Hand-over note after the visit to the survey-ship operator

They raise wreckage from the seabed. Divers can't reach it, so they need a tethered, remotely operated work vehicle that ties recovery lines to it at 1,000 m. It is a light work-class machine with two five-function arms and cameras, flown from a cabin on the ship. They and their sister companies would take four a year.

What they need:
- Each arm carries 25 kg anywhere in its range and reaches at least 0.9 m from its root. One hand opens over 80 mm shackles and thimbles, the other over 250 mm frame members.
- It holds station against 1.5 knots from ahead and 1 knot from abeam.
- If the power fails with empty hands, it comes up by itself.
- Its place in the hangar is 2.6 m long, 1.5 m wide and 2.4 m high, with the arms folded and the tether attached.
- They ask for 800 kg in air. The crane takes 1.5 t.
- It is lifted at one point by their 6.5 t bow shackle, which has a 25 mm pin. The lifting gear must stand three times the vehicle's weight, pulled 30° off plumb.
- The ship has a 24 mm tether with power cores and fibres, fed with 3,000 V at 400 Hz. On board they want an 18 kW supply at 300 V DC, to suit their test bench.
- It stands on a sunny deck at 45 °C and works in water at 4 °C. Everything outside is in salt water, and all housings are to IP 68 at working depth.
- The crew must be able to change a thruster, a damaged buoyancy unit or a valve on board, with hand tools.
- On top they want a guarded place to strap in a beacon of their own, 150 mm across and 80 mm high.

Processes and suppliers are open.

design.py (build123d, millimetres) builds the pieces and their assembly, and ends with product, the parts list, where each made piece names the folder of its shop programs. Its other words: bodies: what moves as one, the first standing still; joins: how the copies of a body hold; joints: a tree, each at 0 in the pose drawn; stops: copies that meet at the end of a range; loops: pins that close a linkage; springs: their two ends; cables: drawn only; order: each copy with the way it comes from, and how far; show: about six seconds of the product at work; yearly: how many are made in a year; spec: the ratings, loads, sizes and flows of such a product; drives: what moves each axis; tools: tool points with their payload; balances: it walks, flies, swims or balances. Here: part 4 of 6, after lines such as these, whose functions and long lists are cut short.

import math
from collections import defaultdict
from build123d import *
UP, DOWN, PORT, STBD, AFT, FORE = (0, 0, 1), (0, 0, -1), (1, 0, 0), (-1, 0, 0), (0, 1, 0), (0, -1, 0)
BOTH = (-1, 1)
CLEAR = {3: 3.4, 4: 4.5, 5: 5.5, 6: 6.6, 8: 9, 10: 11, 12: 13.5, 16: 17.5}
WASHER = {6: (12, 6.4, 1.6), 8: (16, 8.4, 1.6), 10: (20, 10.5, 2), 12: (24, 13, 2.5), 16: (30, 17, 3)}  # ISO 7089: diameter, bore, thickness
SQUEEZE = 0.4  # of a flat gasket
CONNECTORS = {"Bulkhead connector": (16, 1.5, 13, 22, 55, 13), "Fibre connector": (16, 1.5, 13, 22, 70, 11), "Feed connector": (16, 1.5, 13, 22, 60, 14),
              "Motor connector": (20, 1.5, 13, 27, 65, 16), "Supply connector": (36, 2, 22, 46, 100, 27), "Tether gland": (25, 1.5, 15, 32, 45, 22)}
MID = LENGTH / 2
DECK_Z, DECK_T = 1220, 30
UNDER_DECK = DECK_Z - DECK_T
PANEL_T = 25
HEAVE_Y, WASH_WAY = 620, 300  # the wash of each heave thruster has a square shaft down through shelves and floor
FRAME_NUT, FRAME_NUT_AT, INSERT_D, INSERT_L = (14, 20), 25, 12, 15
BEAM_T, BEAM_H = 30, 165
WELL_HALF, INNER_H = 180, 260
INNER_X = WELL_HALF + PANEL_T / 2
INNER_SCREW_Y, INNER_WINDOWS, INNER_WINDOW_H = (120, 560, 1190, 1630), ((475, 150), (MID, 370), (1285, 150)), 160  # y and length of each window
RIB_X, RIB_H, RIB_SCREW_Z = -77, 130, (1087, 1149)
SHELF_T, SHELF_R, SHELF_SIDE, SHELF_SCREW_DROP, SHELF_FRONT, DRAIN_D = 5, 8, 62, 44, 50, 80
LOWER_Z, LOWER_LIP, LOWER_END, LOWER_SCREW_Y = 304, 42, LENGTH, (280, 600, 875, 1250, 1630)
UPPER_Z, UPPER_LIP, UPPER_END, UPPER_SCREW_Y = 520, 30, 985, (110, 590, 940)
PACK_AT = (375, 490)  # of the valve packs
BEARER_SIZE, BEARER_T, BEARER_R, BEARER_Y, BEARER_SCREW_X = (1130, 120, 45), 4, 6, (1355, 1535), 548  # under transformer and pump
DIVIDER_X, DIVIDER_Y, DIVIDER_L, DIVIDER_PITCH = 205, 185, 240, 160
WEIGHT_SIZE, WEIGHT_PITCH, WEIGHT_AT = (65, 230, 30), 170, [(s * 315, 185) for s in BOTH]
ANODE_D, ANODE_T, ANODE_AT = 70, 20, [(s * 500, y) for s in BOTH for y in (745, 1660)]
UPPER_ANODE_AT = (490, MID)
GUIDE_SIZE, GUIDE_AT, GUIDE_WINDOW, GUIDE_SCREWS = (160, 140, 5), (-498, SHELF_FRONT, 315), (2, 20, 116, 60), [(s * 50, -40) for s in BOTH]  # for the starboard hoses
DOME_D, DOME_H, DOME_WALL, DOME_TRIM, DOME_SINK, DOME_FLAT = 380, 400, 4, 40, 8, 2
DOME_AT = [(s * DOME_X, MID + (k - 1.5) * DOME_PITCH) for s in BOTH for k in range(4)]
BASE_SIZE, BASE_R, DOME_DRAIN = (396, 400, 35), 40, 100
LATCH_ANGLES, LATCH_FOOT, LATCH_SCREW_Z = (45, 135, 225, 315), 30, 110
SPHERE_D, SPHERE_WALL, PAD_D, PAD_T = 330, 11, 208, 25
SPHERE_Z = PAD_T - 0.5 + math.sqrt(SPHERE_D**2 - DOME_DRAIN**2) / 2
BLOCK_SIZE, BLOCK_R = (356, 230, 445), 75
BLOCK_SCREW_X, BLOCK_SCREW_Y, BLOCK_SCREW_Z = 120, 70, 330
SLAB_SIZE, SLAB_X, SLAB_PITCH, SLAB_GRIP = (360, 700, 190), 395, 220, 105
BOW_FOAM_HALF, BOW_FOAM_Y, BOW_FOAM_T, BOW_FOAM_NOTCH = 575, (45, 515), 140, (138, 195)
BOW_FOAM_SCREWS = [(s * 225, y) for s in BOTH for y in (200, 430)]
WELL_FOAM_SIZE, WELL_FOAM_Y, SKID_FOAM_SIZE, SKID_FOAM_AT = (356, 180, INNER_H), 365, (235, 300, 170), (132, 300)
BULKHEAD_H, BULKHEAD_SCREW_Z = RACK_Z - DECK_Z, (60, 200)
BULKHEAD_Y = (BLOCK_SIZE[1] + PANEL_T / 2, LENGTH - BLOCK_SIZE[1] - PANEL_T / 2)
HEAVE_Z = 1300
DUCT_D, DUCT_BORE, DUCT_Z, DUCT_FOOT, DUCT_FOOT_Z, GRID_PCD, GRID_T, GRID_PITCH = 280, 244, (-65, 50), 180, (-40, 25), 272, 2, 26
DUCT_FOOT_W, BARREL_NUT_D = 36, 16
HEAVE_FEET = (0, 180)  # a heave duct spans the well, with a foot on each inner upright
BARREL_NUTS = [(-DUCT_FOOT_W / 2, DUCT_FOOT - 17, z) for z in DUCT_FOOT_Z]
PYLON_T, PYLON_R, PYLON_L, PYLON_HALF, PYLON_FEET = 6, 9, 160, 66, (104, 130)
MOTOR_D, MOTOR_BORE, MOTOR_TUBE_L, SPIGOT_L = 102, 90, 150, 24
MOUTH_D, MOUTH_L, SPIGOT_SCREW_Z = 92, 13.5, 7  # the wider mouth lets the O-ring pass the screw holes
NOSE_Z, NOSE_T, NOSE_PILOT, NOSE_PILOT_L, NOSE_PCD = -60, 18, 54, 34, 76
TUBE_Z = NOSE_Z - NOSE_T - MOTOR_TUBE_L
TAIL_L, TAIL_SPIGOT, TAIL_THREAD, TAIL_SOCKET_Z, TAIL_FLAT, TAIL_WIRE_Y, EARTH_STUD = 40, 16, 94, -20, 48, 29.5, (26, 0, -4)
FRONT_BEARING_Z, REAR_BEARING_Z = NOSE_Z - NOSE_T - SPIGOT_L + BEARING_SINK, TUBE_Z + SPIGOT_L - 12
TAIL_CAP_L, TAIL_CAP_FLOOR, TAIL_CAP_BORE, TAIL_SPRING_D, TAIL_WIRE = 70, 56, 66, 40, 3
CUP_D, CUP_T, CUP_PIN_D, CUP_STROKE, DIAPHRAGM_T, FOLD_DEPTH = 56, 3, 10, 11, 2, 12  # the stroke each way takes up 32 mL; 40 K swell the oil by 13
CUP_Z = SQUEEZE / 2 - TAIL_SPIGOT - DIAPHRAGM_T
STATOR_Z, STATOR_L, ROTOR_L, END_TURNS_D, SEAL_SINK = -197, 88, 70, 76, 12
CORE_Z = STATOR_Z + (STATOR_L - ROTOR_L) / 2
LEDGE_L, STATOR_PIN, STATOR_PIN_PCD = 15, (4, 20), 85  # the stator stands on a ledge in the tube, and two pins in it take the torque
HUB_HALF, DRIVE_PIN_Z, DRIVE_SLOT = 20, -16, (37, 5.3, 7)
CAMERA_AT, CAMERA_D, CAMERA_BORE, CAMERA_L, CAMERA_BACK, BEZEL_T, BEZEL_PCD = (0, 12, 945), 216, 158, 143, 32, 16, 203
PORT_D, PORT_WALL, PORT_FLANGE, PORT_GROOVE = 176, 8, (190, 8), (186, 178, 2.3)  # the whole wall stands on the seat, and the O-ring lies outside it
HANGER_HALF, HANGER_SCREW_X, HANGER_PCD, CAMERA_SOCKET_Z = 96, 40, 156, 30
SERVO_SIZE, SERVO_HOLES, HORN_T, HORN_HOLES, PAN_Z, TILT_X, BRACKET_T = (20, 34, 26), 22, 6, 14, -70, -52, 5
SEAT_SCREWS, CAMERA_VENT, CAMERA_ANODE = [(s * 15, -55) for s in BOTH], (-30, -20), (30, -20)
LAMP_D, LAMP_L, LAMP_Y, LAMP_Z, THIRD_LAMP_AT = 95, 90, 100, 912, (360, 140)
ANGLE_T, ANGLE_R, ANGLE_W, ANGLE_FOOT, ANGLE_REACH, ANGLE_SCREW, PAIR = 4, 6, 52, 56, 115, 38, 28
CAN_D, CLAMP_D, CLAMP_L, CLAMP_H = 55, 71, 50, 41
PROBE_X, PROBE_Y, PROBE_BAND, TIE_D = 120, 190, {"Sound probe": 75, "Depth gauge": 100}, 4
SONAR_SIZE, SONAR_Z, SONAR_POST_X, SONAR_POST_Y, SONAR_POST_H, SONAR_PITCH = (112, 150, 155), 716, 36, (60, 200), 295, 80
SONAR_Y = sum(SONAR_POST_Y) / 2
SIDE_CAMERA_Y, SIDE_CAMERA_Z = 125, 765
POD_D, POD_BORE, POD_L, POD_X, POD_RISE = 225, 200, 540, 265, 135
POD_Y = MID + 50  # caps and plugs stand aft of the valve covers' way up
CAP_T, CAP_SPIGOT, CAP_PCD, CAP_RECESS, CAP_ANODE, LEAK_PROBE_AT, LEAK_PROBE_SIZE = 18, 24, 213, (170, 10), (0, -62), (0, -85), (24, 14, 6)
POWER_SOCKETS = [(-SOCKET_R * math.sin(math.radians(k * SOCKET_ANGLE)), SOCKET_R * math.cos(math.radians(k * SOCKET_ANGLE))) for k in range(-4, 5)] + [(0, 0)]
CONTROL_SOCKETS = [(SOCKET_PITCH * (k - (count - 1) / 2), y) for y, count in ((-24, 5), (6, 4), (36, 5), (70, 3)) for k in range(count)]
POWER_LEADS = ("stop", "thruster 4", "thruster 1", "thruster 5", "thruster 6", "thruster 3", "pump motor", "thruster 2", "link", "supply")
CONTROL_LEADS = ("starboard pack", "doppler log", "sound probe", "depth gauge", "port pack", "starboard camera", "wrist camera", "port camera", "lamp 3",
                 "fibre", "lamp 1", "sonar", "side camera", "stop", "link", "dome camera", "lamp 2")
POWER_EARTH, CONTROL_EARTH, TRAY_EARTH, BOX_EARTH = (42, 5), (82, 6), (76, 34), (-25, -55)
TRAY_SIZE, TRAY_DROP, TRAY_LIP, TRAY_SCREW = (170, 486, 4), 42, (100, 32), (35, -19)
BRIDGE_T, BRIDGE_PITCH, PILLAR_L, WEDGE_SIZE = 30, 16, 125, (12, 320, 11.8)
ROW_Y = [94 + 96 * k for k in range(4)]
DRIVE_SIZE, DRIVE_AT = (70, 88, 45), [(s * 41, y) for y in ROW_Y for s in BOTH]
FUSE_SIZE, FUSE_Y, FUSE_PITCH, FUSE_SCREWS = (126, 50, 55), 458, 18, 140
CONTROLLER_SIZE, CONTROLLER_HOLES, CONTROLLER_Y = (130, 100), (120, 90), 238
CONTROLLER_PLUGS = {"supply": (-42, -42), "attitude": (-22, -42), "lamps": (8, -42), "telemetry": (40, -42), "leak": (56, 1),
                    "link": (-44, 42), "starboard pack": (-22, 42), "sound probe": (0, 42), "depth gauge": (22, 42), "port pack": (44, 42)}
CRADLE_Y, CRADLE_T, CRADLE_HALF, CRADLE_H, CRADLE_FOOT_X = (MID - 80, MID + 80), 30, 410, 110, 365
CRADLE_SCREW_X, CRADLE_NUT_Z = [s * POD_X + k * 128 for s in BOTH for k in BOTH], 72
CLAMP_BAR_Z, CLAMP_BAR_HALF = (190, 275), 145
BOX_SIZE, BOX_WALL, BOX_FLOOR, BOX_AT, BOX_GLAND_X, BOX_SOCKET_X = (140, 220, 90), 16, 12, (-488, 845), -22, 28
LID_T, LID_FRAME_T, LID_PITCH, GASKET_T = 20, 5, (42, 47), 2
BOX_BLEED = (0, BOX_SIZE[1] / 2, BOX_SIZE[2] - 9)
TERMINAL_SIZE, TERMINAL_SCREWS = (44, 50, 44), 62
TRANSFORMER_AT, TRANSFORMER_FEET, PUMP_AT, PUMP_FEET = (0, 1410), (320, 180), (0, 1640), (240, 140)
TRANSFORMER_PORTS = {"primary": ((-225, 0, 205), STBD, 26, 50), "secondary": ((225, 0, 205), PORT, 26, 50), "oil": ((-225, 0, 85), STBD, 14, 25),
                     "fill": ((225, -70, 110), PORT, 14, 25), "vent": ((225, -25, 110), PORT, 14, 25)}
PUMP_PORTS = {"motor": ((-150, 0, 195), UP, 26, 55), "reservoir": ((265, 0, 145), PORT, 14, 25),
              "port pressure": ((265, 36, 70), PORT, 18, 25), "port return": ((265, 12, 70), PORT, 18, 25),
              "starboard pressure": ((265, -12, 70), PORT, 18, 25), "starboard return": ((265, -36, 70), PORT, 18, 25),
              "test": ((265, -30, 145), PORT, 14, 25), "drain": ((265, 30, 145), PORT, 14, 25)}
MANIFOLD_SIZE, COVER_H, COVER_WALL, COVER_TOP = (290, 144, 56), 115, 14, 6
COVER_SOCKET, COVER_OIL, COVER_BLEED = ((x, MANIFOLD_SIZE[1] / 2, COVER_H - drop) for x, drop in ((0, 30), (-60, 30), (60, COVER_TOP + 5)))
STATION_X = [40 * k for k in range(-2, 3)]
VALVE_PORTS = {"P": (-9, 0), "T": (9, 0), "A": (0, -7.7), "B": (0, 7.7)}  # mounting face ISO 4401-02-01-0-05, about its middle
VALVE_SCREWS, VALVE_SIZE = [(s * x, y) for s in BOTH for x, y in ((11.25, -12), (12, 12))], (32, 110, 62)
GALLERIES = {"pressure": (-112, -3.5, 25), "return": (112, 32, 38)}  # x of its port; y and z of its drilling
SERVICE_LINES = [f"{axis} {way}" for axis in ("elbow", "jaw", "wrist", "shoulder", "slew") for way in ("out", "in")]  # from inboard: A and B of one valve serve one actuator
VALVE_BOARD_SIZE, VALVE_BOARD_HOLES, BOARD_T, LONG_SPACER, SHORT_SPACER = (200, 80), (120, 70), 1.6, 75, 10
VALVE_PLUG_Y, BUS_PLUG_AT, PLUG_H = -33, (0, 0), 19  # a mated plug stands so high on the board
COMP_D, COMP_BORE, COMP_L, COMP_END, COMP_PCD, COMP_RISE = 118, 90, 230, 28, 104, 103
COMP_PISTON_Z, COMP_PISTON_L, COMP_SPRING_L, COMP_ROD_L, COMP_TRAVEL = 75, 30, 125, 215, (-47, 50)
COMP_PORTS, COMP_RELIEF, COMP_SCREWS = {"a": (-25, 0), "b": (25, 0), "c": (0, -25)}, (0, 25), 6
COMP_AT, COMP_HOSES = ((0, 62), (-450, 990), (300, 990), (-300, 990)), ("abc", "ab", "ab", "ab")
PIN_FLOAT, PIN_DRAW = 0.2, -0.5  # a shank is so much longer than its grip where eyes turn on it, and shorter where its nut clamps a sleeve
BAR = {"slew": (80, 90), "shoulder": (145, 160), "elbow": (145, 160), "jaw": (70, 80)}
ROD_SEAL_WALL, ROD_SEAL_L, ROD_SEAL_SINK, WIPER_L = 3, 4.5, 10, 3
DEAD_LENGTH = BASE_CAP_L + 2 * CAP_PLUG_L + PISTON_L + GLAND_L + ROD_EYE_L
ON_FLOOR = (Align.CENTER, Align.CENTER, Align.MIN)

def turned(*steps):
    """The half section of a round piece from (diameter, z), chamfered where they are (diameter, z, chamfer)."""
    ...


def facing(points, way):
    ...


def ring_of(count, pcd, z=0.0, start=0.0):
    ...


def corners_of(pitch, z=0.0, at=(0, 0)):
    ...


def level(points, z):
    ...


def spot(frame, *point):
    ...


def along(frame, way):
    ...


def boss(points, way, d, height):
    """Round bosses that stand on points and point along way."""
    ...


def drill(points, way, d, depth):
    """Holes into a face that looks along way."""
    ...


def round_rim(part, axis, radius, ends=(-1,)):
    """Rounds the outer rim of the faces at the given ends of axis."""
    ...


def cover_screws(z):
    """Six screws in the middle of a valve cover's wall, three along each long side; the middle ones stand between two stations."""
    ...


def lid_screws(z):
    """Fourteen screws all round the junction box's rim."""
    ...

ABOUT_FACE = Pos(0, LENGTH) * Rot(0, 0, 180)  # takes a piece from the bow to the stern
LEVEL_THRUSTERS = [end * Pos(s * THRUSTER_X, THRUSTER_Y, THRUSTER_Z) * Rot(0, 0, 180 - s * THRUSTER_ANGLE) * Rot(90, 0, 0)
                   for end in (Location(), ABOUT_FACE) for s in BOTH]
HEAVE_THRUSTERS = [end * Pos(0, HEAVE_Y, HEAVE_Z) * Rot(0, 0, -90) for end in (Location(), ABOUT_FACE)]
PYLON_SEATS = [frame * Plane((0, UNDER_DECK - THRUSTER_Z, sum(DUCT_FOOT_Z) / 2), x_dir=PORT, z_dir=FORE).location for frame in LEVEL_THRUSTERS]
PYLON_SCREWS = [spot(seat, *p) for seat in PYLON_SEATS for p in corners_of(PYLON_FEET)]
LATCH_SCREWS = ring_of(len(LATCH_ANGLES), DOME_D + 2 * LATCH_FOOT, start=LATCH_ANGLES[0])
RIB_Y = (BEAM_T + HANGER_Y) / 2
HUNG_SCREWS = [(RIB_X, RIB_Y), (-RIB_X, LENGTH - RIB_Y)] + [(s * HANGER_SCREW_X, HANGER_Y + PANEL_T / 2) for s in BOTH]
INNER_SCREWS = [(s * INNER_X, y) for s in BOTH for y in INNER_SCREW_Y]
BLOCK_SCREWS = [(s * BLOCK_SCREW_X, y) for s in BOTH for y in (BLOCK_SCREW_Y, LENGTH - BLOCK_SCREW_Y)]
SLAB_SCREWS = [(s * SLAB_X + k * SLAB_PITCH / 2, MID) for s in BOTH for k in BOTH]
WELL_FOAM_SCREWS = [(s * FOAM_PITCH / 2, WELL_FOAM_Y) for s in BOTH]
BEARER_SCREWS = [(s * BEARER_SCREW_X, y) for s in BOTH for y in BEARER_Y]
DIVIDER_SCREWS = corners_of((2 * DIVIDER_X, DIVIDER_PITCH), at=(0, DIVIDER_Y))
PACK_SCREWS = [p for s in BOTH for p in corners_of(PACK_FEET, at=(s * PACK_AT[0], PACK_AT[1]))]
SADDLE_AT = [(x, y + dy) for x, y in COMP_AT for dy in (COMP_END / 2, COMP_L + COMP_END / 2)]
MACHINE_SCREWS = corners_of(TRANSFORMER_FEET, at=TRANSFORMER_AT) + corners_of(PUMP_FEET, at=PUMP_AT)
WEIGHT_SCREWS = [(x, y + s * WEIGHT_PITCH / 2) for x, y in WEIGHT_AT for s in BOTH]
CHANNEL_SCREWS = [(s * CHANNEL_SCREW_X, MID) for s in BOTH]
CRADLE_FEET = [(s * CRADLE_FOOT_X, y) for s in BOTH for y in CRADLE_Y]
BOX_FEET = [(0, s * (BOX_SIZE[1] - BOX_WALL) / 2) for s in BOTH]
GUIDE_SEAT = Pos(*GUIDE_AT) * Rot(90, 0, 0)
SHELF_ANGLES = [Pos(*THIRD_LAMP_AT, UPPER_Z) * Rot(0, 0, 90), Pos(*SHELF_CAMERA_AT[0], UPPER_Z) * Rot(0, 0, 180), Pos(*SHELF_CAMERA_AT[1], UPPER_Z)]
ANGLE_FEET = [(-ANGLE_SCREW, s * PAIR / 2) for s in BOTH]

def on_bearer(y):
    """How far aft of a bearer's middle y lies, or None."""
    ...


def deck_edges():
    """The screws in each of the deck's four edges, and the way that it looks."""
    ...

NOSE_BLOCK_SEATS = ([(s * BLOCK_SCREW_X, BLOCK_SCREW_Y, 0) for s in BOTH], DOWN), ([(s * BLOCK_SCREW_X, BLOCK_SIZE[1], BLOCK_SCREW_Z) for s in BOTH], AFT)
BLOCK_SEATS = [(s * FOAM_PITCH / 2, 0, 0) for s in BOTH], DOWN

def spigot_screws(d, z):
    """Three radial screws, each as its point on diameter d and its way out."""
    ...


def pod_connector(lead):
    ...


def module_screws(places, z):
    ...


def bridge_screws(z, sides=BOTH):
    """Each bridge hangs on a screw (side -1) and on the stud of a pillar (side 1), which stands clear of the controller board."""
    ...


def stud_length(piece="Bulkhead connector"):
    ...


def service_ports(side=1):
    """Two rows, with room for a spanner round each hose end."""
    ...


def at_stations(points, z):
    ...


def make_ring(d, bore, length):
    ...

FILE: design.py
def make_washer(size):
    return make_ring(*WASHER[size])


def make_dowel(d, length):
    with BuildPart() as dowel:
        revolve(turned((0, 0), (d, 0, d / 10), (d, length, d / 10), (0, length)))  # ISO 2338
    return dowel.part


def make_o_ring(bore, cord):
    with BuildPart() as ring:
        Torus((bore + cord) / 2, cord / 2)
    return ring.part


def hex_socket(z, flats, depth):
    with BuildSketch(Plane.XY.offset(z)) as socket:
        RegularPolygon(flats / 2, 6, major_radius=False)
    extrude(socket.sketch, -depth, mode=Mode.SUBTRACT)


def make_cap_screw(size, length):
    head, key = {3: (5.5, 2.5), 4: (7, 3), 5: (8.5, 4), 6: (10, 5), 8: (13, 6), 10: (16, 8), 12: (18, 10)}[size]  # ISO 4762
    with BuildPart() as screw:
        revolve(turned((0, -length), (size, -length, 0.5), (size, 0), (head, 0), (head, size, size / 10), (0, size)))
        hex_socket(size, key, size / 2)
    return screw.part


def make_button_screw(size, length):
    head, key = {6: (10.5, 4), 8: (14, 5), 10: (17.5, 6)}[size]  # ISO 7380
    with BuildPart() as screw:
        revolve(turned((0, -length), (size, -length, 0.5), (size, 0), (head, 0), (head, 0.1 * size), (0.8 * head, 0.35 * size), (0.45 * head, 0.55 * size), (0, 0.55 * size)))
        hex_socket(0.55 * size, key, size / 3)
    return screw.part


def make_flange_screw(length):
    with BuildPart() as screw:
        with BuildSketch():
            RegularPolygon(7.5, 6, major_radius=False)  # DIN 6921 M10
        extrude(amount=9.2)
        revolve(turned((0, -length), (10, -length, 0.5), (10, 0), (22.3, 0), (22.3, 1.5), (14, 3.5), (0, 3.5)))
    return screw.part


def make_set_screw(size, length):
    with BuildPart() as screw:
        revolve(turned((0, -length), (size, -length, 0.6), (size, 0), (0, 0)))  # ISO 4026
        hex_socket(0, size / 2, 2)
    return screw.part


def make_tapping_screw():
    with BuildPart() as screw:
        revolve(turned((0, -13), (1, -13), (4.8, -9), (4.8, 0), (9.1, 0), (9.1, 4, 1.5), (0, 4)))  # 4.8 x 13, pan head
        hex_socket(4, 3, 2)
    return screw.part


def make_locknut(size):
    flats, height, overall = {5: (8, 4.7, 6.2), 6: (10, 5.2, 7), 8: (13, 6.8, 9.2), 10: (16, 8.4, 11.4), 12: (18, 10.8, 14.4), 16: (24, 14.8, 19.6)}[size]  # ISO 7040
    with BuildPart() as nut:
        with BuildSketch():
            RegularPolygon(flats / 2, 6, major_radius=False)
        extrude(amount=height)
        boss([(0, 0, 0)], UP, 0.9 * flats, overall)
        drill([(0, 0, overall)], UP, size, overall)
    return nut.part


def make_spindle_locknut():
    with BuildPart() as nut:
        revolve(turned((35, 0), (52, 0), (52, 5.5), (42, 8), (35, 8)))
        with PolarLocations(26, 4):
            Box(4, 5, 8, align=ON_FLOOR, mode=Mode.SUBTRACT)
    return nut.part


def make_thin_nut(size, flats, height):
    with BuildPart() as nut:
        with BuildSketch():
            RegularPolygon(flats / 2, 6, major_radius=False)
            Circle(size / 2, mode=Mode.SUBTRACT)
        extrude(amount=height)
    return nut.part


def make_barrel_nut():
    with BuildPart() as nut:
        boss([(0, 0, 0)], PORT, BARREL_NUT_D, DUCT_FOOT_W)
        drill([(DUCT_FOOT_W / 2, BARREL_NUT_D / 2, 0)], AFT, 10, BARREL_NUT_D)
    return nut.part


def make_frame_nut():
    d, length = FRAME_NUT
    with BuildPart() as nut:
        boss([(-length / 2, 0, 0)], PORT, d, length)
        drill([(0, 0, d / 2)], UP, 8, d)
    return nut.part


def make_insert(d, thread, length):
    with BuildPart() as insert:
        revolve(turned((thread, 0), (d, 0), (d, -length, 0.5), (thread, -length)))
    return insert.part


def make_board_spacer(length, size=3, flats=5.5, stud=6):
    with BuildPart() as spacer:
        with BuildSketch():
            RegularPolygon(flats / 2, 6, major_radius=False)
        extrude(amount=length)
        boss([(0, 0, 0)], DOWN, size, stud)
        drill([(0, 0, length)], UP, size, stud + 1)
    return spacer.part


def make_trim_weight():
    with BuildPart() as weight:
        Box(*WEIGHT_SIZE, align=ON_FLOOR)
        round_rim(weight, Axis.Z, 4)
        drill([(0, s * WEIGHT_PITCH / 2, 0) for s in BOTH], DOWN, CLEAR[8], WEIGHT_SIZE[2])
    return weight.part


# ---------------------------------------------------------------- where each copy stands, and in which order it goes in

PLACES, BODIES = defaultdict(list), defaultdict(list, vehicle=[])
JOINS, JOINTS, LOOPS, STOPS, DRIVES, TOOLS, SPRINGS, GROUPS, CABLES = ([] for _ in range(9))
LEVERS, ROD_TRAVEL = {}, {}  # of each joint that a cylinder swings: its fixed and moving pin and the stroke; the rod's travel for an angle
SOCKETS = {}  # where a lead or hose leaves a unit: body, point, direction
TRAYS = {}  # the top face of each pod's tray
HERE, FLIP = Location(), Rot(180, 0, 0)
SIDE_NAME = {-1: "starboard", 1: "port"}


class Stage:
    """A sub-assembly: its frame, the body that it moves with, and its steps."""

    def __init__(self, frame=HERE, body="vehicle", steps=None):
        self.frame, self.body, self.steps = frame, body, [] if steps is None else steps

    def at(self, place, body=None):
        """The same sub-assembly, seen from another frame."""
        return Stage(self.frame * place, body or self.body, self.steps)

    def aside(self, place=HERE, body=None):
        """A new sub-assembly that is built aside first."""
        return Stage(self.frame * place, body or self.body)

    def copy(self, piece, place, body=None):
        PLACES[piece].append(self.frame * place)
        BODIES[body or self.body].append(f"{piece}-{len(PLACES[piece])}")
        return BODIES[body or self.body][-1]

    def step(self, names, way, travel):
        self.steps.append({"put": names, "from": along(self.frame, way), "travel": travel})
        return names

    def put(self, piece, place=HERE, way=UP, travel=150, body=None):
        return self.step([self.copy(piece, place, body)], way, travel)[0]

    def stand(self, piece, points, way, travel=40):
        """Copies that stand on points of a face which looks along way."""
        return self.step([self.copy(piece, place) for place in facing(points, way)], way, travel)

    def screws(self, piece, points, way):
        return self.stand(piece, points, way, int(piece.rpartition("x")[2]) + 2)

    def through(self, piece, points, way, grip):
        """Screws through grip, with locknuts."""
        self.screws(piece, points, way)
        size = piece.rpartition(" ")[2].partition("x")[0]
        self.stand(f"Locknut {size}", [Vector(p) - Vector(way) * grip for p in points], tuple(-Vector(way)), 20)

    def bolts(self, size, length, points, way, sunk=False):
        """Cap screws on washers; points lie under the washers or, in a counterbore, under the heads."""
        lift = Vector(way) * WASHER[size][2]
        seats = [Vector(p) - lift * int(sunk) for p in points]
        self.stand(f"Washer M{size}", seats, way)
        self.screws(f"Cap screw M{size}x{length}", [seat + lift for seat in seats], way)

    def frame_nuts(self, points, way, across):
        """Barrel nuts behind points of an edge that looks along way, pushed in from the side across."""
        self.step([self.copy("Frame nut", Plane(Vector(p) - Vector(way) * FRAME_NUT_AT, x_dir=across, z_dir=way).location) for p in points], across, 35)

    def foam(self, piece, place, way, travel, *seats):
        """A block of foam with an insert glued into each of its seats, given as (points, way)."""
        block = self.aside(place)
        name = block.put(piece)
        for points, out in seats:
            JOINS.extend([insert, name, "glue"] for insert in block.stand("Foam insert", points, out))
        self.fit(name.lower(), block, way, travel)

    def bearing(self, number, place, way, inner_body, outer_body, travel=150):
        return self.step([self.copy(f"Bearing {number} inner ring", place, inner_body), self.copy(f"Bearing {number} outer ring", place, outer_body)], way, travel)

    def pin(self, piece, point, grip, way=UP, nut="Locknut M16"):
        """A pin through grip, centred on point; its locknut seats on the shank's shoulder and pinches nothing."""
        reach = Vector(way) * grip / 2
        self.stand(piece, [Vector(point) + reach], way, grip + 130)
        self.stand(nut, [Vector(point) - reach - Vector(way) * PIN_FLOAT], tuple(-Vector(way)), 24)

    def fit(self, name, other, way=UP, travel=300):
        GROUPS.append({"group": name, "steps": other.steps})
        self.step(["@" + name], way, travel)

    def socket(self, name, point, way):
        SOCKETS[name] = [self.body, spot(self.frame, *point), along(self.frame, way)]

    def wire(self, d, colour, *stations):
        """A wire inside a housing, through stations (point, direction) or (point, direction, body)."""
        through = [[body[0] if body else self.body, spot(self.frame, *point), along(self.frame, way)] for point, way, *body in stations]
        CABLES.append({"d": d, "finish": f"{colour} rubber", "through": through})

    def connector(self, name, point, way, piece="Bulkhead connector"):
        self.stand(piece, [point], way, stud_length(piece) + 2)
        self.socket(name, Vector(point) + Vector(way) * CONNECTORS[piece][4], way)

    def hose_end(self, name, point, way, piece="Hose end"):
        self.stand(piece, [point], way, 15)
        self.socket(name, Vector(point) + Vector(way) * 24, way)

    def banjo(self, name, point, way, leaves):
        self.put("Banjo", Plane(point, x_dir=leaves, z_dir=way).location, way, 10)
        self.socket(name, Vector(point) + Vector(way) * 9 + Vector(leaves) * 16, leaves)


def joint(name, kind, on, frame, point=(0, 0, 0), axis=UP, **more):
    """A joint that moves the body of the same name."""
    JOINTS.append({"name": name, "type": kind, "on": on, "moves": name, "at": spot(frame, *point), "axis": along(frame, axis), **more})


def lever_joint(name, on, frame, axis=UP):
    """A hinge at the frame's origin, which swings as far as its cylinder's stroke lets it."""
    pins, stroke = LEVERS[name]
    fixed, moving = (Vector(spot(frame.inverse(), *pin)[:2]) for pin in pins)
    sense = math.copysign(1, fixed.cross(moving).dot(Vector(axis)))
    ends = (math.acos((fixed.length**2 + moving.length**2 - (DEAD_LENGTH + k * stroke) ** 2) / (2 * fixed.length * moving.length)) for k in (1, 2))
    joint(name, "hinge", on, frame, axis=axis, swing=sorted(round(sense * (math.degrees(end) - fixed.get_angle(moving))) for end in ends))
    ROD_TRAVEL[name] = lambda angle: (moving.rotate(Axis((0, 0, 0), axis), angle) - fixed).length - (moving - fixed).length


def pull(bore, rod, name):
    """What a piston pulls with at the working and the relief pressure of its axis."""
    area = math.pi / 4 * (bore**2 - rod**2)
    return {word: round(area * bar / 10) for word, bar in zip(("rated", "peak"), BAR[name.split()[1]])}


def press(*pair):
    JOINS.append([*pair, "press"])


def build_thruster(number, frame, propeller):
    """The ends push straight into the tube, and the leads are plugged together in the open tail before the diaphragm shuts it."""
    name = f"propeller {number}"
    motor = Stage(frame)
    tube = motor.put("Motor tube", Pos(0, 0, TUBE_Z))
    for pin in motor.stand("Stator pin", ring_of(2, STATOR_PIN_PCD, CORE_Z - LEDGE_L + STATOR_PIN[1]), DOWN, 60):
        press(pin, tube)
    stator = motor.put("Thruster stator", Pos(0, 0, STATOR_Z))
    press(stator, tube)

    tail = motor.aside(Pos(0, 0, TUBE_Z))
    tail.put("Motor tail")
    tail.put("O-ring 86x2", Pos(0, 0, SPIGOT_L - 4))
    tail.connector(f"thruster {number}", (0, -TAIL_FLAT, TAIL_SOCKET_Z), FORE, "Motor connector")
    tail.screws("Cap screw M4x8", [EARTH_STUD], DOWN)
    tail.stand("Fill coupling", [(0, TAIL_FLAT, TAIL_SOCKET_Z)], AFT, 15)
    tail.stand("Relief valve", [(TAIL_FLAT, 0, TAIL_SOCKET_Z)], PORT, 20)
    tail.stand("Button anode", [(-TAIL_FLAT, 0, TAIL_SOCKET_Z)], STBD, 15)
    motor.fit(f"tail {number}", tail, DOWN)

    nose = motor.aside()
    on_nose = nose.at(Pos(0, 0, NOSE_Z - NOSE_T))
    nose_body = on_nose.put("Motor nose")
    on_nose.put("O-ring 86x2", Pos(0, 0, 4 - SPIGOT_L), DOWN)
    front = nose.bearing(3204, Pos(0, 0, FRONT_BEARING_Z), DOWN, name, "vehicle")
    nose.put("Bore circlip", Pos(0, 0, FRONT_BEARING_Z - 1.75), DOWN, 20)
    rotor = motor.aside(body=name)
    shaft = rotor.put("Motor shaft")
    rotor.put("Rotor key", way=PORT, travel=20)
    magnets = rotor.put("Thruster rotor", Pos(0, 0, CORE_Z), DOWN)
    JOINS.append([magnets, shaft, "glue"])
    rear = rotor.bearing(6004, Pos(0, 0, REAR_BEARING_Z), DOWN, name, "vehicle")
    nose.fit(f"rotor {number}", rotor, DOWN)
    nose.put("Shaft circlip", Pos(0, 0, FRONT_BEARING_Z + 20.6), body=name)
    seal = on_nose.at(Pos(0, 0, NOSE_T + NOSE_PILOT_L - SEAL_SINK))
    press(seal.put("Shaft seal"), nose_body)
    seal.put("Seal circlip", Pos(0, 0, 7.1), travel=20)
    motor.fit(f"nose {number}", nose)
    for pair in ((front[0], shaft), (rear[0], shaft), (front[1], nose_body)):
        press(*pair)
    for z in (SPIGOT_SCREW_Z, MOTOR_TUBE_L - SPIGOT_SCREW_Z):
        for point, way in spigot_screws(MOTOR_D, TUBE_Z + z):
            motor.screws("Button screw M6x16", [point], way)

    end = motor.at(Pos(0, 0, TUBE_Z - TAIL_L))
    cap = end.aside()
    cap.put("Tail cap")
    cap.put("Tail spring", Pos(0, 0, -TAIL_CAP_FLOOR))
    cap.put("Spring cup", Pos(0, 0, CUP_Z))
    cap.put("Diaphragm", Pos(0, 0, CUP_Z + DIAPHRAGM_T))
    end.fit(f"tail cap {number}", cap, DOWN)

    press(motor.put("Drive pin", Pos(-15, 0, DRIVE_PIN_Z) * Rot(0, 90, 0), PORT, 30, name), shaft)
    duct = motor.aside()
    if frame in LEVEL_THRUSTERS:
        duct.put("Duct")
        duct.stand("Duct sleeve", BARREL_NUTS, PORT, 50)
    else:
        duct.put("Heave duct")
        duct.step([duct.copy("Barrel nut", Rot(0, 0, angle) * Pos(*at) * Pos(0, 0.15)) for angle in HEAVE_FEET for at in BARREL_NUTS], STBD, 50)
    build_grid(duct, DUCT_Z[0], DOWN)
    motor.fit(f"duct {number}", duct)
    motor.bolts(6, 20, ring_of(3, NOSE_PCD, NOSE_Z + 10, 30), UP)
    motor.put(propeller, body=name)
    motor.put("Washer M12", Pos(0, 0, HUB_HALF), body=name)
    motor.put("Locknut M12", Pos(0, 0, HUB_HALF + WASHER[12][2]), body=name)
    build_grid(motor, DUCT_Z[1], UP)
    pins = stud_length("Motor connector") - TAIL_FLAT
    for d, colour, x in ((4, "red", -1.2), (2, "black", 2)):  # the three phases; the Hall sensors
        tail.wire(d, colour, ((x, pins, TAIL_SOCKET_Z), AFT), ((x, TAIL_WIRE_Y - 18, TAIL_SOCKET_Z - 2), AFT), ((x, TAIL_WIRE_Y, -4), UP), ((x, TAIL_WIRE_Y + 1, STATOR_Z - TUBE_Z), UP))
    tail.wire(2, "green-yellow", ((5, pins, TAIL_SOCKET_Z), AFT), (Vector(EARTH_STUD) - Vector(0, 0, 4), UP))
    joint(name, "hinge", "vehicle", frame)
    DRIVES.append({"joint": name, "by": [stator, magnets], "rated": 10, "peak": 18, "speed": 11400})  # 2 kW at 1900 rpm, direct
    return motor


def build_grid(stage, z, way):
    stage.put("Duct grid", Pos(0, 0, z + min(way[2], 0) * GRID_T), way, 300)
    stage.screws("Tapping screw 4.8x13", ring_of(3, GRID_PCD, z + way[2] * GRID_T, 30), way)


def build_camera():
    camera = Stage(Pos(*CAMERA_AT))
    can = camera.at(Rot(90, 0, 0))
    can.put("Camera housing")
    can.connector("dome camera", (0, CAMERA_SOCKET_Z, -CAMERA_L), DOWN)
    can.stand("Vent valve", [(*CAMERA_VENT, -CAMERA_L)], DOWN)
    can.stand("Button anode", [(*CAMERA_ANODE, -CAMERA_L)], DOWN)

    tilt = camera.aside(Pos(TILT_X, 0, 0) * Rot(0, 90, 0), "camera pan")
    tilt_servo = tilt.step([tilt.copy("Servo case", HERE), tilt.copy("Servo horn", Pos(0, 0, SERVO_SIZE[2]), "camera tilt")], UP, 50)
    eye = Stage(camera.frame, "camera tilt", tilt.steps)
    eye.put("Block camera", way=PORT)
    eye.screws("Cap screw M3x45", [(20, s * HORN_HOLES / 2, 0) for s in BOTH], PORT)

    pan = camera.aside()
    pan.put("Pan seat", Pos(0, 0, PAN_Z))
    pan_servo = pan.step([pan.copy("Servo case", Pos(0, 0, PAN_Z)), pan.copy("Servo horn", Pos(0, 0, PAN_Z + SERVO_SIZE[2]), "camera pan")], UP, 50)
    pan.screws("Cap screw M3x10", [(0, s * SERVO_HOLES / 2, PAN_Z - BRACKET_T) for s in BOTH], DOWN)
    yoke = pan.at(HERE, "camera pan")
    yoke.put("Tilt yoke")
    yoke.screws("Cap screw M3x6", [(0, s * HORN_HOLES / 2, PAN_Z + SERVO_SIZE[2] + HORN_T + BRACKET_T - 3) for s in BOTH], UP)
    yoke.fit("tilt head", tilt)
    yoke.screws("Cap screw M3x10", [(TILT_X - BRACKET_T, s * SERVO_HOLES / 2, 0) for s in BOTH], STBD)
    camera.fit("pan head", pan, FORE)
    camera.screws("Cap screw M4x12", [(x, CAMERA_L - CAMERA_BACK - BRACKET_T, z) for x, z in SEAT_SCREWS], FORE)

    can.put("O-ring 178x3", Pos(0, 0, -PORT_GROOVE[2] / 2))
    can.put("Dome port")
    can.put("Port cushion", Pos(0, 0, PORT_FLANGE[1] - SQUEEZE / 2))
    can.put("Camera bezel")
    can.screws("Cap screw M5x25", ring_of(6, BEZEL_PCD, BEZEL_T), UP)
    can.put("Camera hanger", Pos(0, 0, -CAMERA_L - PANEL_T), DOWN)
    can.frame_nuts([(s * HANGER_SCREW_X, UNDER_DECK - CAMERA_AT[2], -CAMERA_L - PANEL_T / 2) for s in BOTH], AFT, DOWN)
    can.bolts(8, 40, ring_of(4, HANGER_PCD, -CAMERA_L - PANEL_T, 45), DOWN)
    gland = ((0, CAMERA_L - stud_length(), CAMERA_SOCKET_Z), FORE)
    camera.wire(3, "black", gland, ((0, CAMERA_L - CAMERA_BACK, CAMERA_SOCKET_Z), FORE), ((20, 70, 45), FORE), ((0, 22, 0), FORE, "camera tilt"))
    for colour, x in (("red", -2), ("black", 0), ("white", 2)):
        pin = ((x, CAMERA_L - stud_length(), CAMERA_SOCKET_Z - 4), FORE)
        camera.wire(1.5, colour, pin, ((x - 10, 70, 35), FORE), ((x + TILT_X + SERVO_SIZE[2] / 2, SERVO_SIZE[1] / 2, 0), FORE, "camera pan"))
        camera.wire(1.5, colour, pin, ((x, CAMERA_L - CAMERA_BACK, CAMERA_SOCKET_Z - 4), FORE), ((x, 75, -10), DOWN), ((x, SERVO_SIZE[1] / 2, PAN_Z + SERVO_SIZE[2] / 2), FORE))
    joint("camera pan", "hinge", "vehicle", camera.frame, range=[-22.5, 22.5])
    joint("camera tilt", "hinge", "camera pan", camera.frame, axis=PORT, range=[-45, 45])
    for name, servo in (("camera pan", pan_servo), ("camera tilt", tilt_servo)):
        DRIVES.append({"joint": name, "by": servo, "rated": 0.1, "peak": 0.5, "speed": 60})
    return camera


def build_clamp(stage, place, screw, grip):
    """A clamp that is screwed on from behind a wall of thickness grip."""
    clamp = stage.at(place)
    clamp.put("Can clamp", travel=60)
    clamp.screws(screw, [(0, s * PAIR / 2, -grip) for s in BOTH], DOWN)
    return clamp


def build_can(clamp, name, piece="Small camera", tail=95):
    """A camera or probe that looks along its clamp's -y."""
    clamp.put(piece, Pos(0, 0, CLAMP_H) * Rot(90, 0, 0), FORE, tail + CLAMP_L)
    clamp.screws("Set screw M6x8", [(0, 0, CLAMP_H + CAN_D / 2 + 8)], UP)
    clamp.socket(name, (0, tail, CLAMP_H), AFT)

def build_angle(stage, place):
    angle = stage.at(place)
    angle.put("Angle bracket", travel=30)
    if place in SHELF_ANGLES:
        angle.through("Cap screw M6x20", level(ANGLE_FEET, ANGLE_T), UP, ANGLE_T + SHELF_T)
    else:
        angle.screws("Cap screw M6x20", level(ANGLE_FEET, ANGLE_T), UP)
    return angle


def build_lamp(stage, name, place):
    seat = build_angle(stage, place).at(Plane((0, 0, ANGLE_REACH), x_dir=FORE, z_dir=STBD).location)
    seat.step([seat.copy("Lamp", HERE), seat.copy("Lamp lens", Pos(0, 0, LAMP_L - 10))], UP, 150)
    seat.screws("Cap screw M6x12", [(s * PAIR / 2, 0, -ANGLE_T) for s in BOTH], DOWN)
    seat.socket(name, (0, 25, -25), DOWN)


def build_pod(name, side, modules, leads, sockets, earth):
    """One cap carries the tray and every socket, so all is wired in the open and slides in as one. z runs toward that cap, and y up."""
    pod = Stage(Pos(side * POD_X, POD_Y, UPPER_Z + POD_RISE) * Rot(0, 0, 90 + 90 * side) * Rot(90, 0, 0))
    pod.put("Pod tube", Pos(0, 0, -POD_L / 2))
    ends = [pod.at(turn * Pos(0, 0, POD_L / 2)) for turn in (HERE, Rot(0, 180, 0))]
    caps = cap, blank = [end.aside() for end in ends]
    for stage, piece in zip(caps, (f"{name.split()[0].title()} cap", "Pod cap")):
        stage.put(piece)
        stage.stand("Button anode", [(*CAP_ANODE, CAP_T)], UP)
        for k in (1, 2):
            stage.put("O-ring 193x3.5", Pos(0, 0, -k * CAP_SPIGOT / 3), DOWN)
    blank.stand("Vent valve", [(0, -CAP_ANODE[1], CAP_T)], UP)
    for lead, point in zip(leads, level(sockets, CAP_T)):
        cap.connector(f"{name} to {lead}", point, UP, pod_connector(lead))
        cap.socket(f"{name} from {lead}", (*point[:2], -CAP_SPIGOT), DOWN)
    cap.screws("Cap screw M4x8", [(*earth, -CAP_SPIGOT)], DOWN)  # the earth stud; its thread and seat are left bare
    probe = cap.at(Pos(*LEAK_PROBE_AT, -CAP_SPIGOT))
    probe.put("Leak probe", way=DOWN)
    probe.screws("Cap screw M4x12", [(0, 0, -LEAK_PROBE_SIZE[2])], DOWN)
    probe.socket(f"{name} leak", (-LEAK_PROBE_SIZE[0] / 2, 0, -LEAK_PROBE_SIZE[2] / 2), STBD)

    tray = cap.at(Pos(0, -TRAY_DROP, -CAP_SPIGOT) * Rot(-90, 0, 0))
    tray.put("Pod tray", way=AFT)
    tray.screws("Cap screw M6x12", [(s * TRAY_SCREW[0], TRAY_SIZE[2], TRAY_SCREW[1]) for s in BOTH], AFT)
    places = [at for module, at in zip(modules, DRIVE_AT) if module]
    shelf = tray.at(Pos(0, 0, TRAY_SIZE[2]))
    tray.step([tray.copy("Heat bridge", Pos(0, y)) for y in ROW_Y], DOWN, 100)  # with its pillar each backs the wedge lock, in an empty row too
    shelf.screws("Cap screw M4x12", bridge_screws(0, (-1,)), UP)
    shelf.stand("Tray pillar", bridge_screws(0, (1,)), UP)
    for module, at in zip(filter(None, modules), places):
        shelf.socket(shelf.put(module, Pos(*at)), (*at, DRIVE_SIZE[2] + 10), UP)
    shelf.screws("Cap screw M4x8", module_screws(places, 4) + [(*TRAY_EARTH, 0)], UP)
    if "supply" in leads:
        shelf.put("Fuse block", Pos(0, FUSE_Y))
        shelf.screws("Cap screw M4x8", [(s * FUSE_SCREWS / 2, FUSE_Y, 4) for s in BOTH], UP)
        for k in range(7):
            shelf.socket(f"fuse {k}", ((k - 3) * FUSE_PITCH, FUSE_Y - 12, FUSE_SIZE[2]), UP)
        shelf.socket("fuse bus", (-2.5 * FUSE_PITCH, FUSE_Y + 15, FUSE_SIZE[2]), UP)
    else:
        build_board(shelf.at(Pos(0, CONTROLLER_Y)), "Controller board", CONTROLLER_HOLES, "Short board spacer", SHORT_SPACER)
        for plug, (u, v) in CONTROLLER_PLUGS.items():
            shelf.socket(f"controller {plug}", (u, CONTROLLER_Y + v, SHORT_SPACER + BOARD_T), UP)
    shelf.put("Wedge lock", Pos(0, 0, PILLAR_L))
    shelf.screws("Cap screw M4x12", bridge_screws(PILLAR_L + 4, (1,)), UP)
    TRAYS[name] = shelf.frame

    inlet = "supply" if "supply" in leads else "stop"
    (u, v), stud = sockets[leads.index(inlet)], (*earth, -CAP_SPIGOT - 4)
    cap.wire(3, "green-yellow", ((u, v + 5, CAP_T - stud_length(pod_connector(inlet))), DOWN), ((u, v + 5, -CAP_SPIGOT - 4), DOWN),
             (((u + earth[0]) / 2, (v + 5 + earth[1]) / 2, -CAP_SPIGOT - 24), tuple(Vector(earth[0] - u, earth[1] - v - 5).normalized())), (stud, UP))
    cap.wire(3, "green-yellow", (stud, DOWN), ((TRAY_EARTH[0], TRAY_SIZE[2] + 4 - TRAY_DROP, -CAP_SPIGOT - TRAY_EARTH[1]), FORE))
    for end, stage, which in zip(ends, caps, ("wired", "blank")):
        end.fit(f"{name} {which} cap", stage, travel=POD_L)
        end.screws("Cap screw M6x40", ring_of(4, CAP_PCD, CAP_T, 45), UP)
    return pod


def build_board(stage, piece, pitch, spacer, height):
    stage.stand(spacer, corners_of(pitch), UP)
    stage.put(piece, Pos(0, 0, height))
    stage.screws("Cap screw M3x6", corners_of(pitch, height + BOARD_T), UP)


def build_valve_pack(side):
    name, (length, width, height) = f"{SIDE_NAME[side]} pack", MANIFOLD_SIZE
    pack = Stage(Pos(side * PACK_AT[0], PACK_AT[1], LOWER_Z))
    pack.put("Manifold")
    for s in BOTH:
        pack.stand("Gallery plug", [(s * length / 2, y, z) for _, y, z in GALLERIES.values()], (s, 0, 0))
    for line, (x, _, z) in GALLERIES.items():
        pack.hose_end(f"{name} {line}", (x, width / 2, z), AFT, "Supply hose end")
    x, _, z = GALLERIES["return"]
    pack.stand("Oil plug", at_stations([(VALVE_PORTS["T"][0], width / 2)], z), AFT)
    pack.hose_end(f"{name} wrist drain", (x, -width / 2, z), FORE)
    for line, point in zip(SERVICE_LINES, service_ports(side)):
        pack.hose_end(f"{name} {line}", point, FORE)
    pack.step([pack.copy("Valve stack", Pos(x, 0, height)) for x in STATION_X], UP, 100)
    pack.screws("Cap screw M5x70", at_stations(VALVE_SCREWS, height + VALVE_SIZE[2]), UP)
    build_board(pack.at(Pos(0, 0, height)), "Valve board", VALVE_BOARD_HOLES, "Long board spacer", LONG_SPACER)
    pack.put("Valve gasket", Pos(0, 0, height - SQUEEZE / 2))
    cover = pack.aside(Pos(0, 0, height + GASKET_T - SQUEEZE))
    cover.put("Valve cover")
    cover.connector(name, COVER_SOCKET, AFT)
    cover.hose_end(f"{name} oil", COVER_OIL, AFT)
    cover.stand("Oil plug", [COVER_BLEED], AFT)
    pack.fit(f"{name} cover", cover)  # on the vehicle it lifts off through the hatch in the upper shelf
    pack.screws("Cap screw M6x130", cover_screws(height + GASKET_T - SQUEEZE + COVER_H), UP)
    top, over = height + LONG_SPACER + BOARD_T, height + LONG_SPACER + BOARD_T + PLUG_H
    for x, colour in ((x + dx, colour) for x in STATION_X for dx, colour in ((-2.5, "black"), (0, "red"), (2.5, "blue"))):  # two solenoids and their common plus
        pack.wire(2, colour, ((x, VALVE_PLUG_Y, top), UP), ((x, VALVE_PLUG_Y, over), UP), ((x, VALVE_PLUG_Y - 9, over + 9), FORE), ((x, VALVE_PLUG_Y - 18, over), DOWN),
                  ((x, VALVE_PLUG_Y - 18, height + VALVE_SIZE[2] - 2), DOWN))
    pins = spot(Pos(0, -stud_length(), height + GASKET_T - SQUEEZE), *COVER_SOCKET)
    slack = [((18, 42, over), PORT), ((100, 42, over), PORT), ((120, 21, over + 5), FORE), ((100, 0, over + 12), STBD), ((12, 0, over + 12), STBD)]  # lets the cover out of the hatch
    pack.wire(3, "black", (pins, FORE), *slack, ((*BUS_PLUG_AT, over), DOWN), ((*BUS_PLUG_AT, top), DOWN))
    return pack


def build_compensator(number, x, y):
    """A spring-loaded piston keeps its oil 0.3 to 1 bar above the sea; the white rod shows the level."""
    name = f"compensator {number}"
    comp = Stage(Pos(x, y + COMP_L + COMP_END, LOWER_Z + COMP_RISE) * Rot(90, 0, 0))
    body = comp.put("Compensator body")
    comp.stand("Relief valve", [(*COMP_RELIEF, 0)], DOWN)
    for port, at in COMP_PORTS.items():
        if port in COMP_HOSES[number - 1]:
            comp.hose_end(f"{name}{port}", (*at, 0), DOWN, "Long hose end")
        else:
            comp.stand("Long oil plug", [(*at, 0)], DOWN)
    piston = comp.aside(Pos(0, 0, COMP_PISTON_Z), name)
    head = piston.put("Compensator piston")
    piston.put("O-ring 84x3", Pos(0, 0, COMP_PISTON_L / 2))
    rod = piston.put("Level rod", Pos(0, 0, COMP_PISTON_L))
    comp.fit(f"{name} piston", piston)
    seat = COMP_PISTON_Z + COMP_PISTON_L
    spring = comp.put("Compensator spring", Pos(0, 0, seat), travel=300)
    cap = comp.put("Compensator cap", Pos(0, 0, COMP_L))
    comp.screws("Cap screw M6x35", ring_of(COMP_SCREWS, COMP_PCD, COMP_L + COMP_END - 7), UP)
    joint(name, "slide", "vehicle", comp.frame, (0, 0, seat), range=COMP_TRAVEL, holds_by="load")
    STOPS.extend({"joint": name, "at": at, "between": pair} for at, pair in zip(COMP_TRAVEL, ([head, body], [rod, cap])))
    SPRINGS.append({"copy": spring, "from": [name, spot(comp.frame, 0, 0, seat)], "to": ["vehicle", spot(comp.frame, 0, 0, COMP_L)]})
    return comp


def build_lower_shelf():
    shelf, under = Stage(), LOWER_Z - SHELF_T
    shelf.put("Lower shelf", Pos(0, 0, under))
    for side in BOTH:
        shelf.fit(f"{SIDE_NAME[side]} valve pack", build_valve_pack(side))
    shelf.screws("Button screw M8x20", level(PACK_SCREWS, under), DOWN)
    shelf.step([shelf.copy("Compensator saddle", Pos(*at, LOWER_Z)) for at in SADDLE_AT], UP, 100)
    for number, at in enumerate(COMP_AT, 1):
        shelf.fit(f"compensator {number}", build_compensator(number, *at))
    shelf.screws("Cap screw M8x65", level(SADDLE_AT, under), DOWN)
    for name, piece, at, ports in (("transformer", "Transformer", TRANSFORMER_AT, TRANSFORMER_PORTS), ("pump", "Pump unit", PUMP_AT, PUMP_PORTS)):
        machine = shelf.at(Pos(*at, LOWER_Z))
        machine.put(piece)
        for port, (root, way, _, length) in ports.items():
            machine.socket(f"{name} {port}", Vector(root) + Vector(way) * length, way)
    shelf.step([shelf.copy("Bearer", Pos(0, y, under - BEARER_T)) for y in BEARER_Y], DOWN, 100)
    shelf.through("Button screw M8x20", level(BEARER_SCREWS, LOWER_Z), UP, SHELF_T + BEARER_T)
    shelf.screws("Button screw M10x25", [(x, y, under - BEARER_T * bool(on_bearer(y))) for x, y, _ in MACHINE_SCREWS], DOWN)
    for s, name, piece in ((-1, "sound probe", "Sound probe"), (1, "depth gauge", "Depth gauge")):
        build_can(build_clamp(shelf, Pos(s * PROBE_X, PROBE_Y, LOWER_Z), "Cap screw M6x12", SHELF_T), name, piece, 65)
        band = shelf.at(Pos(s * PROBE_X, PROBE_Y - PROBE_BAND[piece], LOWER_Z + CLAMP_H) * Rot(90, 0, 0))  # a cable tie in its groove
        band.wire(TIE_D, "black", *[(spot(Rot(0, 0, a), 0, -(CAN_D - 2 + TIE_D) / 2), along(Rot(0, 0, a), PORT)) for a in range(5, 360, 50)])
    shelf.step([shelf.copy("Divider", Pos(s * DIVIDER_X, DIVIDER_Y, LOWER_Z)) for s in BOTH], UP, 250)
    shelf.screws("Button screw M8x25", level(DIVIDER_SCREWS, under), DOWN)
    shelf.step([shelf.copy("Trim weight", Pos(*at, LOWER_Z)) for at in WEIGHT_AT], UP, 100)
    shelf.through("Cap screw M8x45", level(WEIGHT_SCREWS, LOWER_Z + WEIGHT_SIZE[2]), UP, WEIGHT_SIZE[2] + SHELF_T)
    shelf.stand("Anode", level(ANODE_AT, LOWER_Z), UP)
    shelf.through("Cap screw M8x40", level(ANODE_AT, LOWER_Z + ANODE_T), UP, ANODE_T + SHELF_T)
    guide = shelf.at(GUIDE_SEAT)
    guide.put("Hose guide")
    guide.through("Cap screw M6x20", level(GUIDE_SCREWS, GUIDE_SIZE[2]), UP, GUIDE_SIZE[2] + SHELF_T)
    shelf.put("Lift channel", Pos(0, MID, under - SHELF_T), DOWN)
    shelf.through("Button screw M8x20", level(CHANNEL_SCREWS, LOWER_Z), UP, 2 * SHELF_T)
    return shelf


def build_upper_shelf():
    shelf, under = Stage(), UPPER_Z - SHELF_T
    shelf.put("Upper shelf", Pos(0, 0, under))
    shelf.step([shelf.copy("Pod cradle", Pos(0, y, UPPER_Z)) for y in CRADLE_Y], UP, 100)
    shelf.frame_nuts(level(CRADLE_FEET, UPPER_Z), DOWN, AFT)
    shelf.screws("Cap screw M8x40", level(CRADLE_FEET, under), DOWN)
    clamp_screws = [(x, y) for x in CRADLE_SCREW_X for y in CRADLE_Y]
    shelf.step([shelf.copy("Barrel nut", Pos(x, y - DUCT_FOOT_W / 2, UPPER_Z + CRADLE_NUT_Z) * Rot(0, 0, 90) * Rot(90, 0, 0)) for x, y in clamp_screws], AFT, 40)
    shelf.fit("power pod", build_pod("power pod", 1, ["Motor drive"] * 6 + ["Contactor", "Motor drive"], POWER_LEADS, POWER_SOCKETS, POWER_EARTH))
    shelf.fit("control pod", build_pod("control pod", -1, ["Converter"] * 2 + [None] * 4 + ["Attitude sensor", "Fibre multiplexer"], CONTROL_LEADS, CONTROL_SOCKETS, CONTROL_EARTH))
    # The screws draw each clamp down on its pod; a pod is lifted out of its cradles to be opened on a clean bench
    shelf.step([shelf.copy("Pod clamp", Pos(s * POD_X, y, UPPER_Z)) for s in BOTH for y in CRADLE_Y], UP, 150)
    shelf.screws("Flange screw M10x220", level(clamp_screws, UPPER_Z + CLAMP_BAR_Z[1]), UP)
    shelf.stand("Anode", [(*UPPER_ANODE_AT, UPPER_Z)], UP)
    shelf.through("Cap screw M8x40", [(*UPPER_ANODE_AT, UPPER_Z + ANODE_T)], UP, ANODE_T + SHELF_T)

    box, (_, length, height) = shelf.at(Pos(*BOX_AT, UPPER_Z)), BOX_SIZE
    box.put("Junction box")
    box.screws("Cap screw M6x20", level(BOX_FEET, -SHELF_T), DOWN)
    box.put("Terminal block", Pos(BOX_GLAND_X, 0, BOX_FLOOR))
    box.screws("Cap screw M4x10", [(BOX_GLAND_X, s * TERMINAL_SCREWS / 2, BOX_FLOOR + 4) for s in BOTH], UP)
    inside = length / 2 - stud_length("Tether gland")
    for s, lead in zip(BOTH, ("tether", "power")):  # the 3 kV cores pass the wall unbroken, and are joined under oil
        box.connector(f"box {lead}", (BOX_GLAND_X, s * length / 2, height / 2), (0, s, 0), "Tether gland")
        box.wire(8, "orange", *[((BOX_GLAND_X, s * y, height / 2), (0, -s, 0)) for y in (inside, TERMINAL_SIZE[1] / 2)])
    box.connector("box fibre", (BOX_SOCKET_X, -length / 2, height / 2), FORE, "Fibre connector")
    box.wire(2, "yellow", ((BOX_GLAND_X + 5, -inside, height / 2), AFT), ((BOX_GLAND_X + 5, -70, height / 2 + 8), AFT), ((5, -47, height / 2 + 8), PORT),
             ((BOX_SOCKET_X, -70, height / 2), FORE), ((BOX_SOCKET_X, stud_length() - length / 2, height / 2), FORE))
    box.hose_end("box oil", (BOX_SOCKET_X, length / 2, height / 2), AFT)
    box.stand("Oil plug", [BOX_BLEED], AFT)
    box.screws("Cap screw M4x6", [(*BOX_EARTH, BOX_FLOOR)], UP)
    box.wire(3, "green-yellow", ((BOX_GLAND_X, -inside, height / 2 - 6), AFT), ((*BOX_EARTH, BOX_FLOOR + 4), DOWN))
    box.put("Junction gasket", Pos(0, 0, height - SQUEEZE / 2))
    box.put("Junction lid", Pos(0, 0, height + GASKET_T - SQUEEZE))
    box.put("Lid frame", Pos(0, 0, height + GASKET_T - SQUEEZE + LID_T))
    box.screws("Cap screw M6x40", lid_screws(height + GASKET_T - SQUEEZE + LID_T + LID_FRAME_T), UP)

    post = shelf.aside()
    post.put("Sonar post", Pos(SONAR_POST_X, SONAR_Y, UPPER_Z))
    build_can(build_clamp(post, Pos(SONAR_POST_X + PANEL_T, SIDE_CAMERA_Y, SIDE_CAMERA_Z) * Rot(0, 90, 0), "Cap screw M6x25", PANEL_T - 7), "side camera")
    post.put("Sonar", Pos(SONAR_POST_X - SONAR_SIZE[0] / 2, SONAR_Y, SONAR_Z), STBD)
    post.socket("sonar", (SONAR_POST_X - SONAR_SIZE[0] / 2, SONAR_Y + SONAR_SIZE[1] / 2 + 35, SONAR_Z), AFT)
    post.bolts(8, 40, [(SONAR_POST_X + PANEL_T, SONAR_Y + s * SONAR_PITCH / 2, SONAR_Z) for s in BOTH], PORT)
    shelf.fit("sonar", post)
    shelf.screws("Button screw M8x25", [(SONAR_POST_X + PANEL_T / 2, SONAR_Y + s * SONAR_PITCH / 2, under) for s in BOTH], DOWN)
    build_lamp(shelf, "lamp 3", SHELF_ANGLES[0])
    for side, place in zip(BOTH, SHELF_ANGLES[1:]):
        seat = Plane((0, 0, ANGLE_REACH), x_dir=(0, 0, side), z_dir=STBD).location
        build_can(build_clamp(build_angle(shelf, place), seat, "Cap screw M6x12", ANGLE_T), f"{SIDE_NAME[side]} camera")
    return shelf


def build_dome(at):
    dome = Stage(Pos(*at, DECK_Z + BASE_SIZE[2]))
    dome.put("Dome base", Pos(0, 0, -BASE_SIZE[2]))
    dome.put("Sphere pad")
    sphere = dome.put("Glass sphere", Pos(0, 0, SPHERE_Z))
    JOINS.append([dome.put("Sphere pad", Pos(0, 0, 2 * SPHERE_Z - PAD_T)), sphere, "glue"])
    cover = dome.aside()
    cover.put("Dome")
    for angle in LATCH_ANGLES:
        latch = cover.at(Rot(0, 0, angle) * Pos(DOME_D / 2, 0))
        latch.put("Toggle latch", way=PORT)
        latch.through("Cap screw M5x16", [(3, 0, LATCH_SCREW_Z)], PORT, 3.2 + DOME_WALL)
    dome.fit(f"cover {len(PLACES['Dome'])}", cover, travel=DOME_H)
    return dome


def build_deck():
    deck = Stage()
    deck.put("Deck", Pos(0, 0, UNDER_DECK))
    for points, way in deck_edges():
        deck.at(Pos(0, 0, UNDER_DECK)).frame_nuts(points, way, UP)
    deck.stand("Thread insert", PYLON_SCREWS, DOWN)
    ends = (deck, deck.at(ABOUT_FACE))
    deck.step([deck.copy("Pylon", seat * Rot(0, 0, turn)) for seat in PYLON_SEATS for turn in (0, 180)], DOWN, 150)
    deck.screws("Cap screw M8x20", level(PYLON_SCREWS, UNDER_DECK - PYLON_T), DOWN)
    deck.put("Bow foam", Pos(0, 0, UNDER_DECK - BOW_FOAM_T), DOWN, 200)
    deck.bolts(10, 130, level(BOW_FOAM_SCREWS, UNDER_DECK - SLAB_GRIP), DOWN, sunk=True)
    for number, frame in enumerate(LEVEL_THRUSTERS, 1):  # each comes off by two cross bolts, through the side frame's window
        deck.fit(f"thruster {number}", build_thruster(number, frame, PROPELLERS[number % 2]), DOWN)
        s, grip = 1 if number % 2 else -1, DUCT_FOOT_W + 2 * PYLON_T
        deck.at(frame).through("Cap screw M10x65", [(s * grip / 2, y, z) for _, y, z in BARREL_NUTS], (s, 0, 0), grip)
    deck.step([deck.copy("Foam slab", Pos(s * SLAB_X, MID, UNDER_DECK - SLAB_SIZE[2])) for s in BOTH], DOWN, 150)
    deck.bolts(10, 130, level(SLAB_SCREWS, UNDER_DECK - SLAB_GRIP), DOWN, sunk=True)
    deck.fit("dome camera", build_camera(), DOWN)
    for end, way in zip(ends, (FORE, DOWN)):
        rib = end.aside(Pos(RIB_X, 0))
        name = rib.put("Keel rib", Pos(0, RIB_Y, UNDER_DECK))
        rib.frame_nuts([(0, RIB_Y, UNDER_DECK)], UP, PORT)
        rib.frame_nuts([(0, BEAM_T, z) for z in RIB_SCREW_Z], FORE, PORT)
        end.fit(name.lower(), rib, way)
    deck.screws("Cap screw M8x60", level(HUNG_SCREWS, DECK_Z - 9), UP)
    for end in ends:
        end.put("Inner upright", Pos(WELL_HALF, 0, DECK_Z))
        end.frame_nuts([(INNER_X, y, DECK_Z) for y in INNER_SCREW_Y], DOWN, PORT)
    deck.bolts(8, 70, level(INNER_SCREWS, UNDER_DECK), DOWN)
    deck.step([deck.copy("Bulkhead", Pos(0, y, DECK_Z)) for y in BULKHEAD_Y], UP, 300)
    for number, (end, frame) in enumerate(zip(ends, HEAVE_THRUSTERS), 5):
        end.screws("Cap screw M8x40", [(WELL_HALF + PANEL_T - 9, y, DECK_Z + z) for y in BULKHEAD_Y for z in BULKHEAD_SCREW_Z], PORT)
        end.foam("Nose block", Pos(0, 0, DECK_Z), FORE, 300, *NOSE_BLOCK_SEATS)
        end.bolts(12, 60, [(s * BLOCK_SCREW_X, BLOCK_SIZE[1] + PANEL_T, DECK_Z + BLOCK_SCREW_Z) for s in BOTH], AFT)
        end.fit(f"thruster {number}", build_thruster(number, frame, PROPELLERS[number % 2]), travel=700)
        for s in BOTH:
            end.bolts(10, 40, [(s * (WELL_HALF + PANEL_T - 11), HEAVE_Y, HEAVE_Z + z) for z in DUCT_FOOT_Z], (s, 0, 0), sunk=True)
    deck.foam("Well foam", Pos(0, WELL_FOAM_Y, DECK_Z), UP, 500, BLOCK_SEATS)
    deck.bolts(12, 60, level(BLOCK_SCREWS + WELL_FOAM_SCREWS, UNDER_DECK), DOWN)
    for number, at in enumerate(DOME_AT, 1):
        deck.fit(f"dome {number}", build_dome(at), travel=500)
        deck.at(Pos(*at, DECK_Z + BASE_SIZE[2] + 3)).screws("Cap screw M6x60", LATCH_SCREWS, UP)
    return deck


def seal_rod(stage, gland, face, rod="Rod"):
    stage.put(f"{rod} seal", Pos(0, 0, face - ROD_SEAL_SINK + 0.5))
    press(stage.put(f"{rod} wiper", Pos(0, 0, face - WIPER_L)), gland)
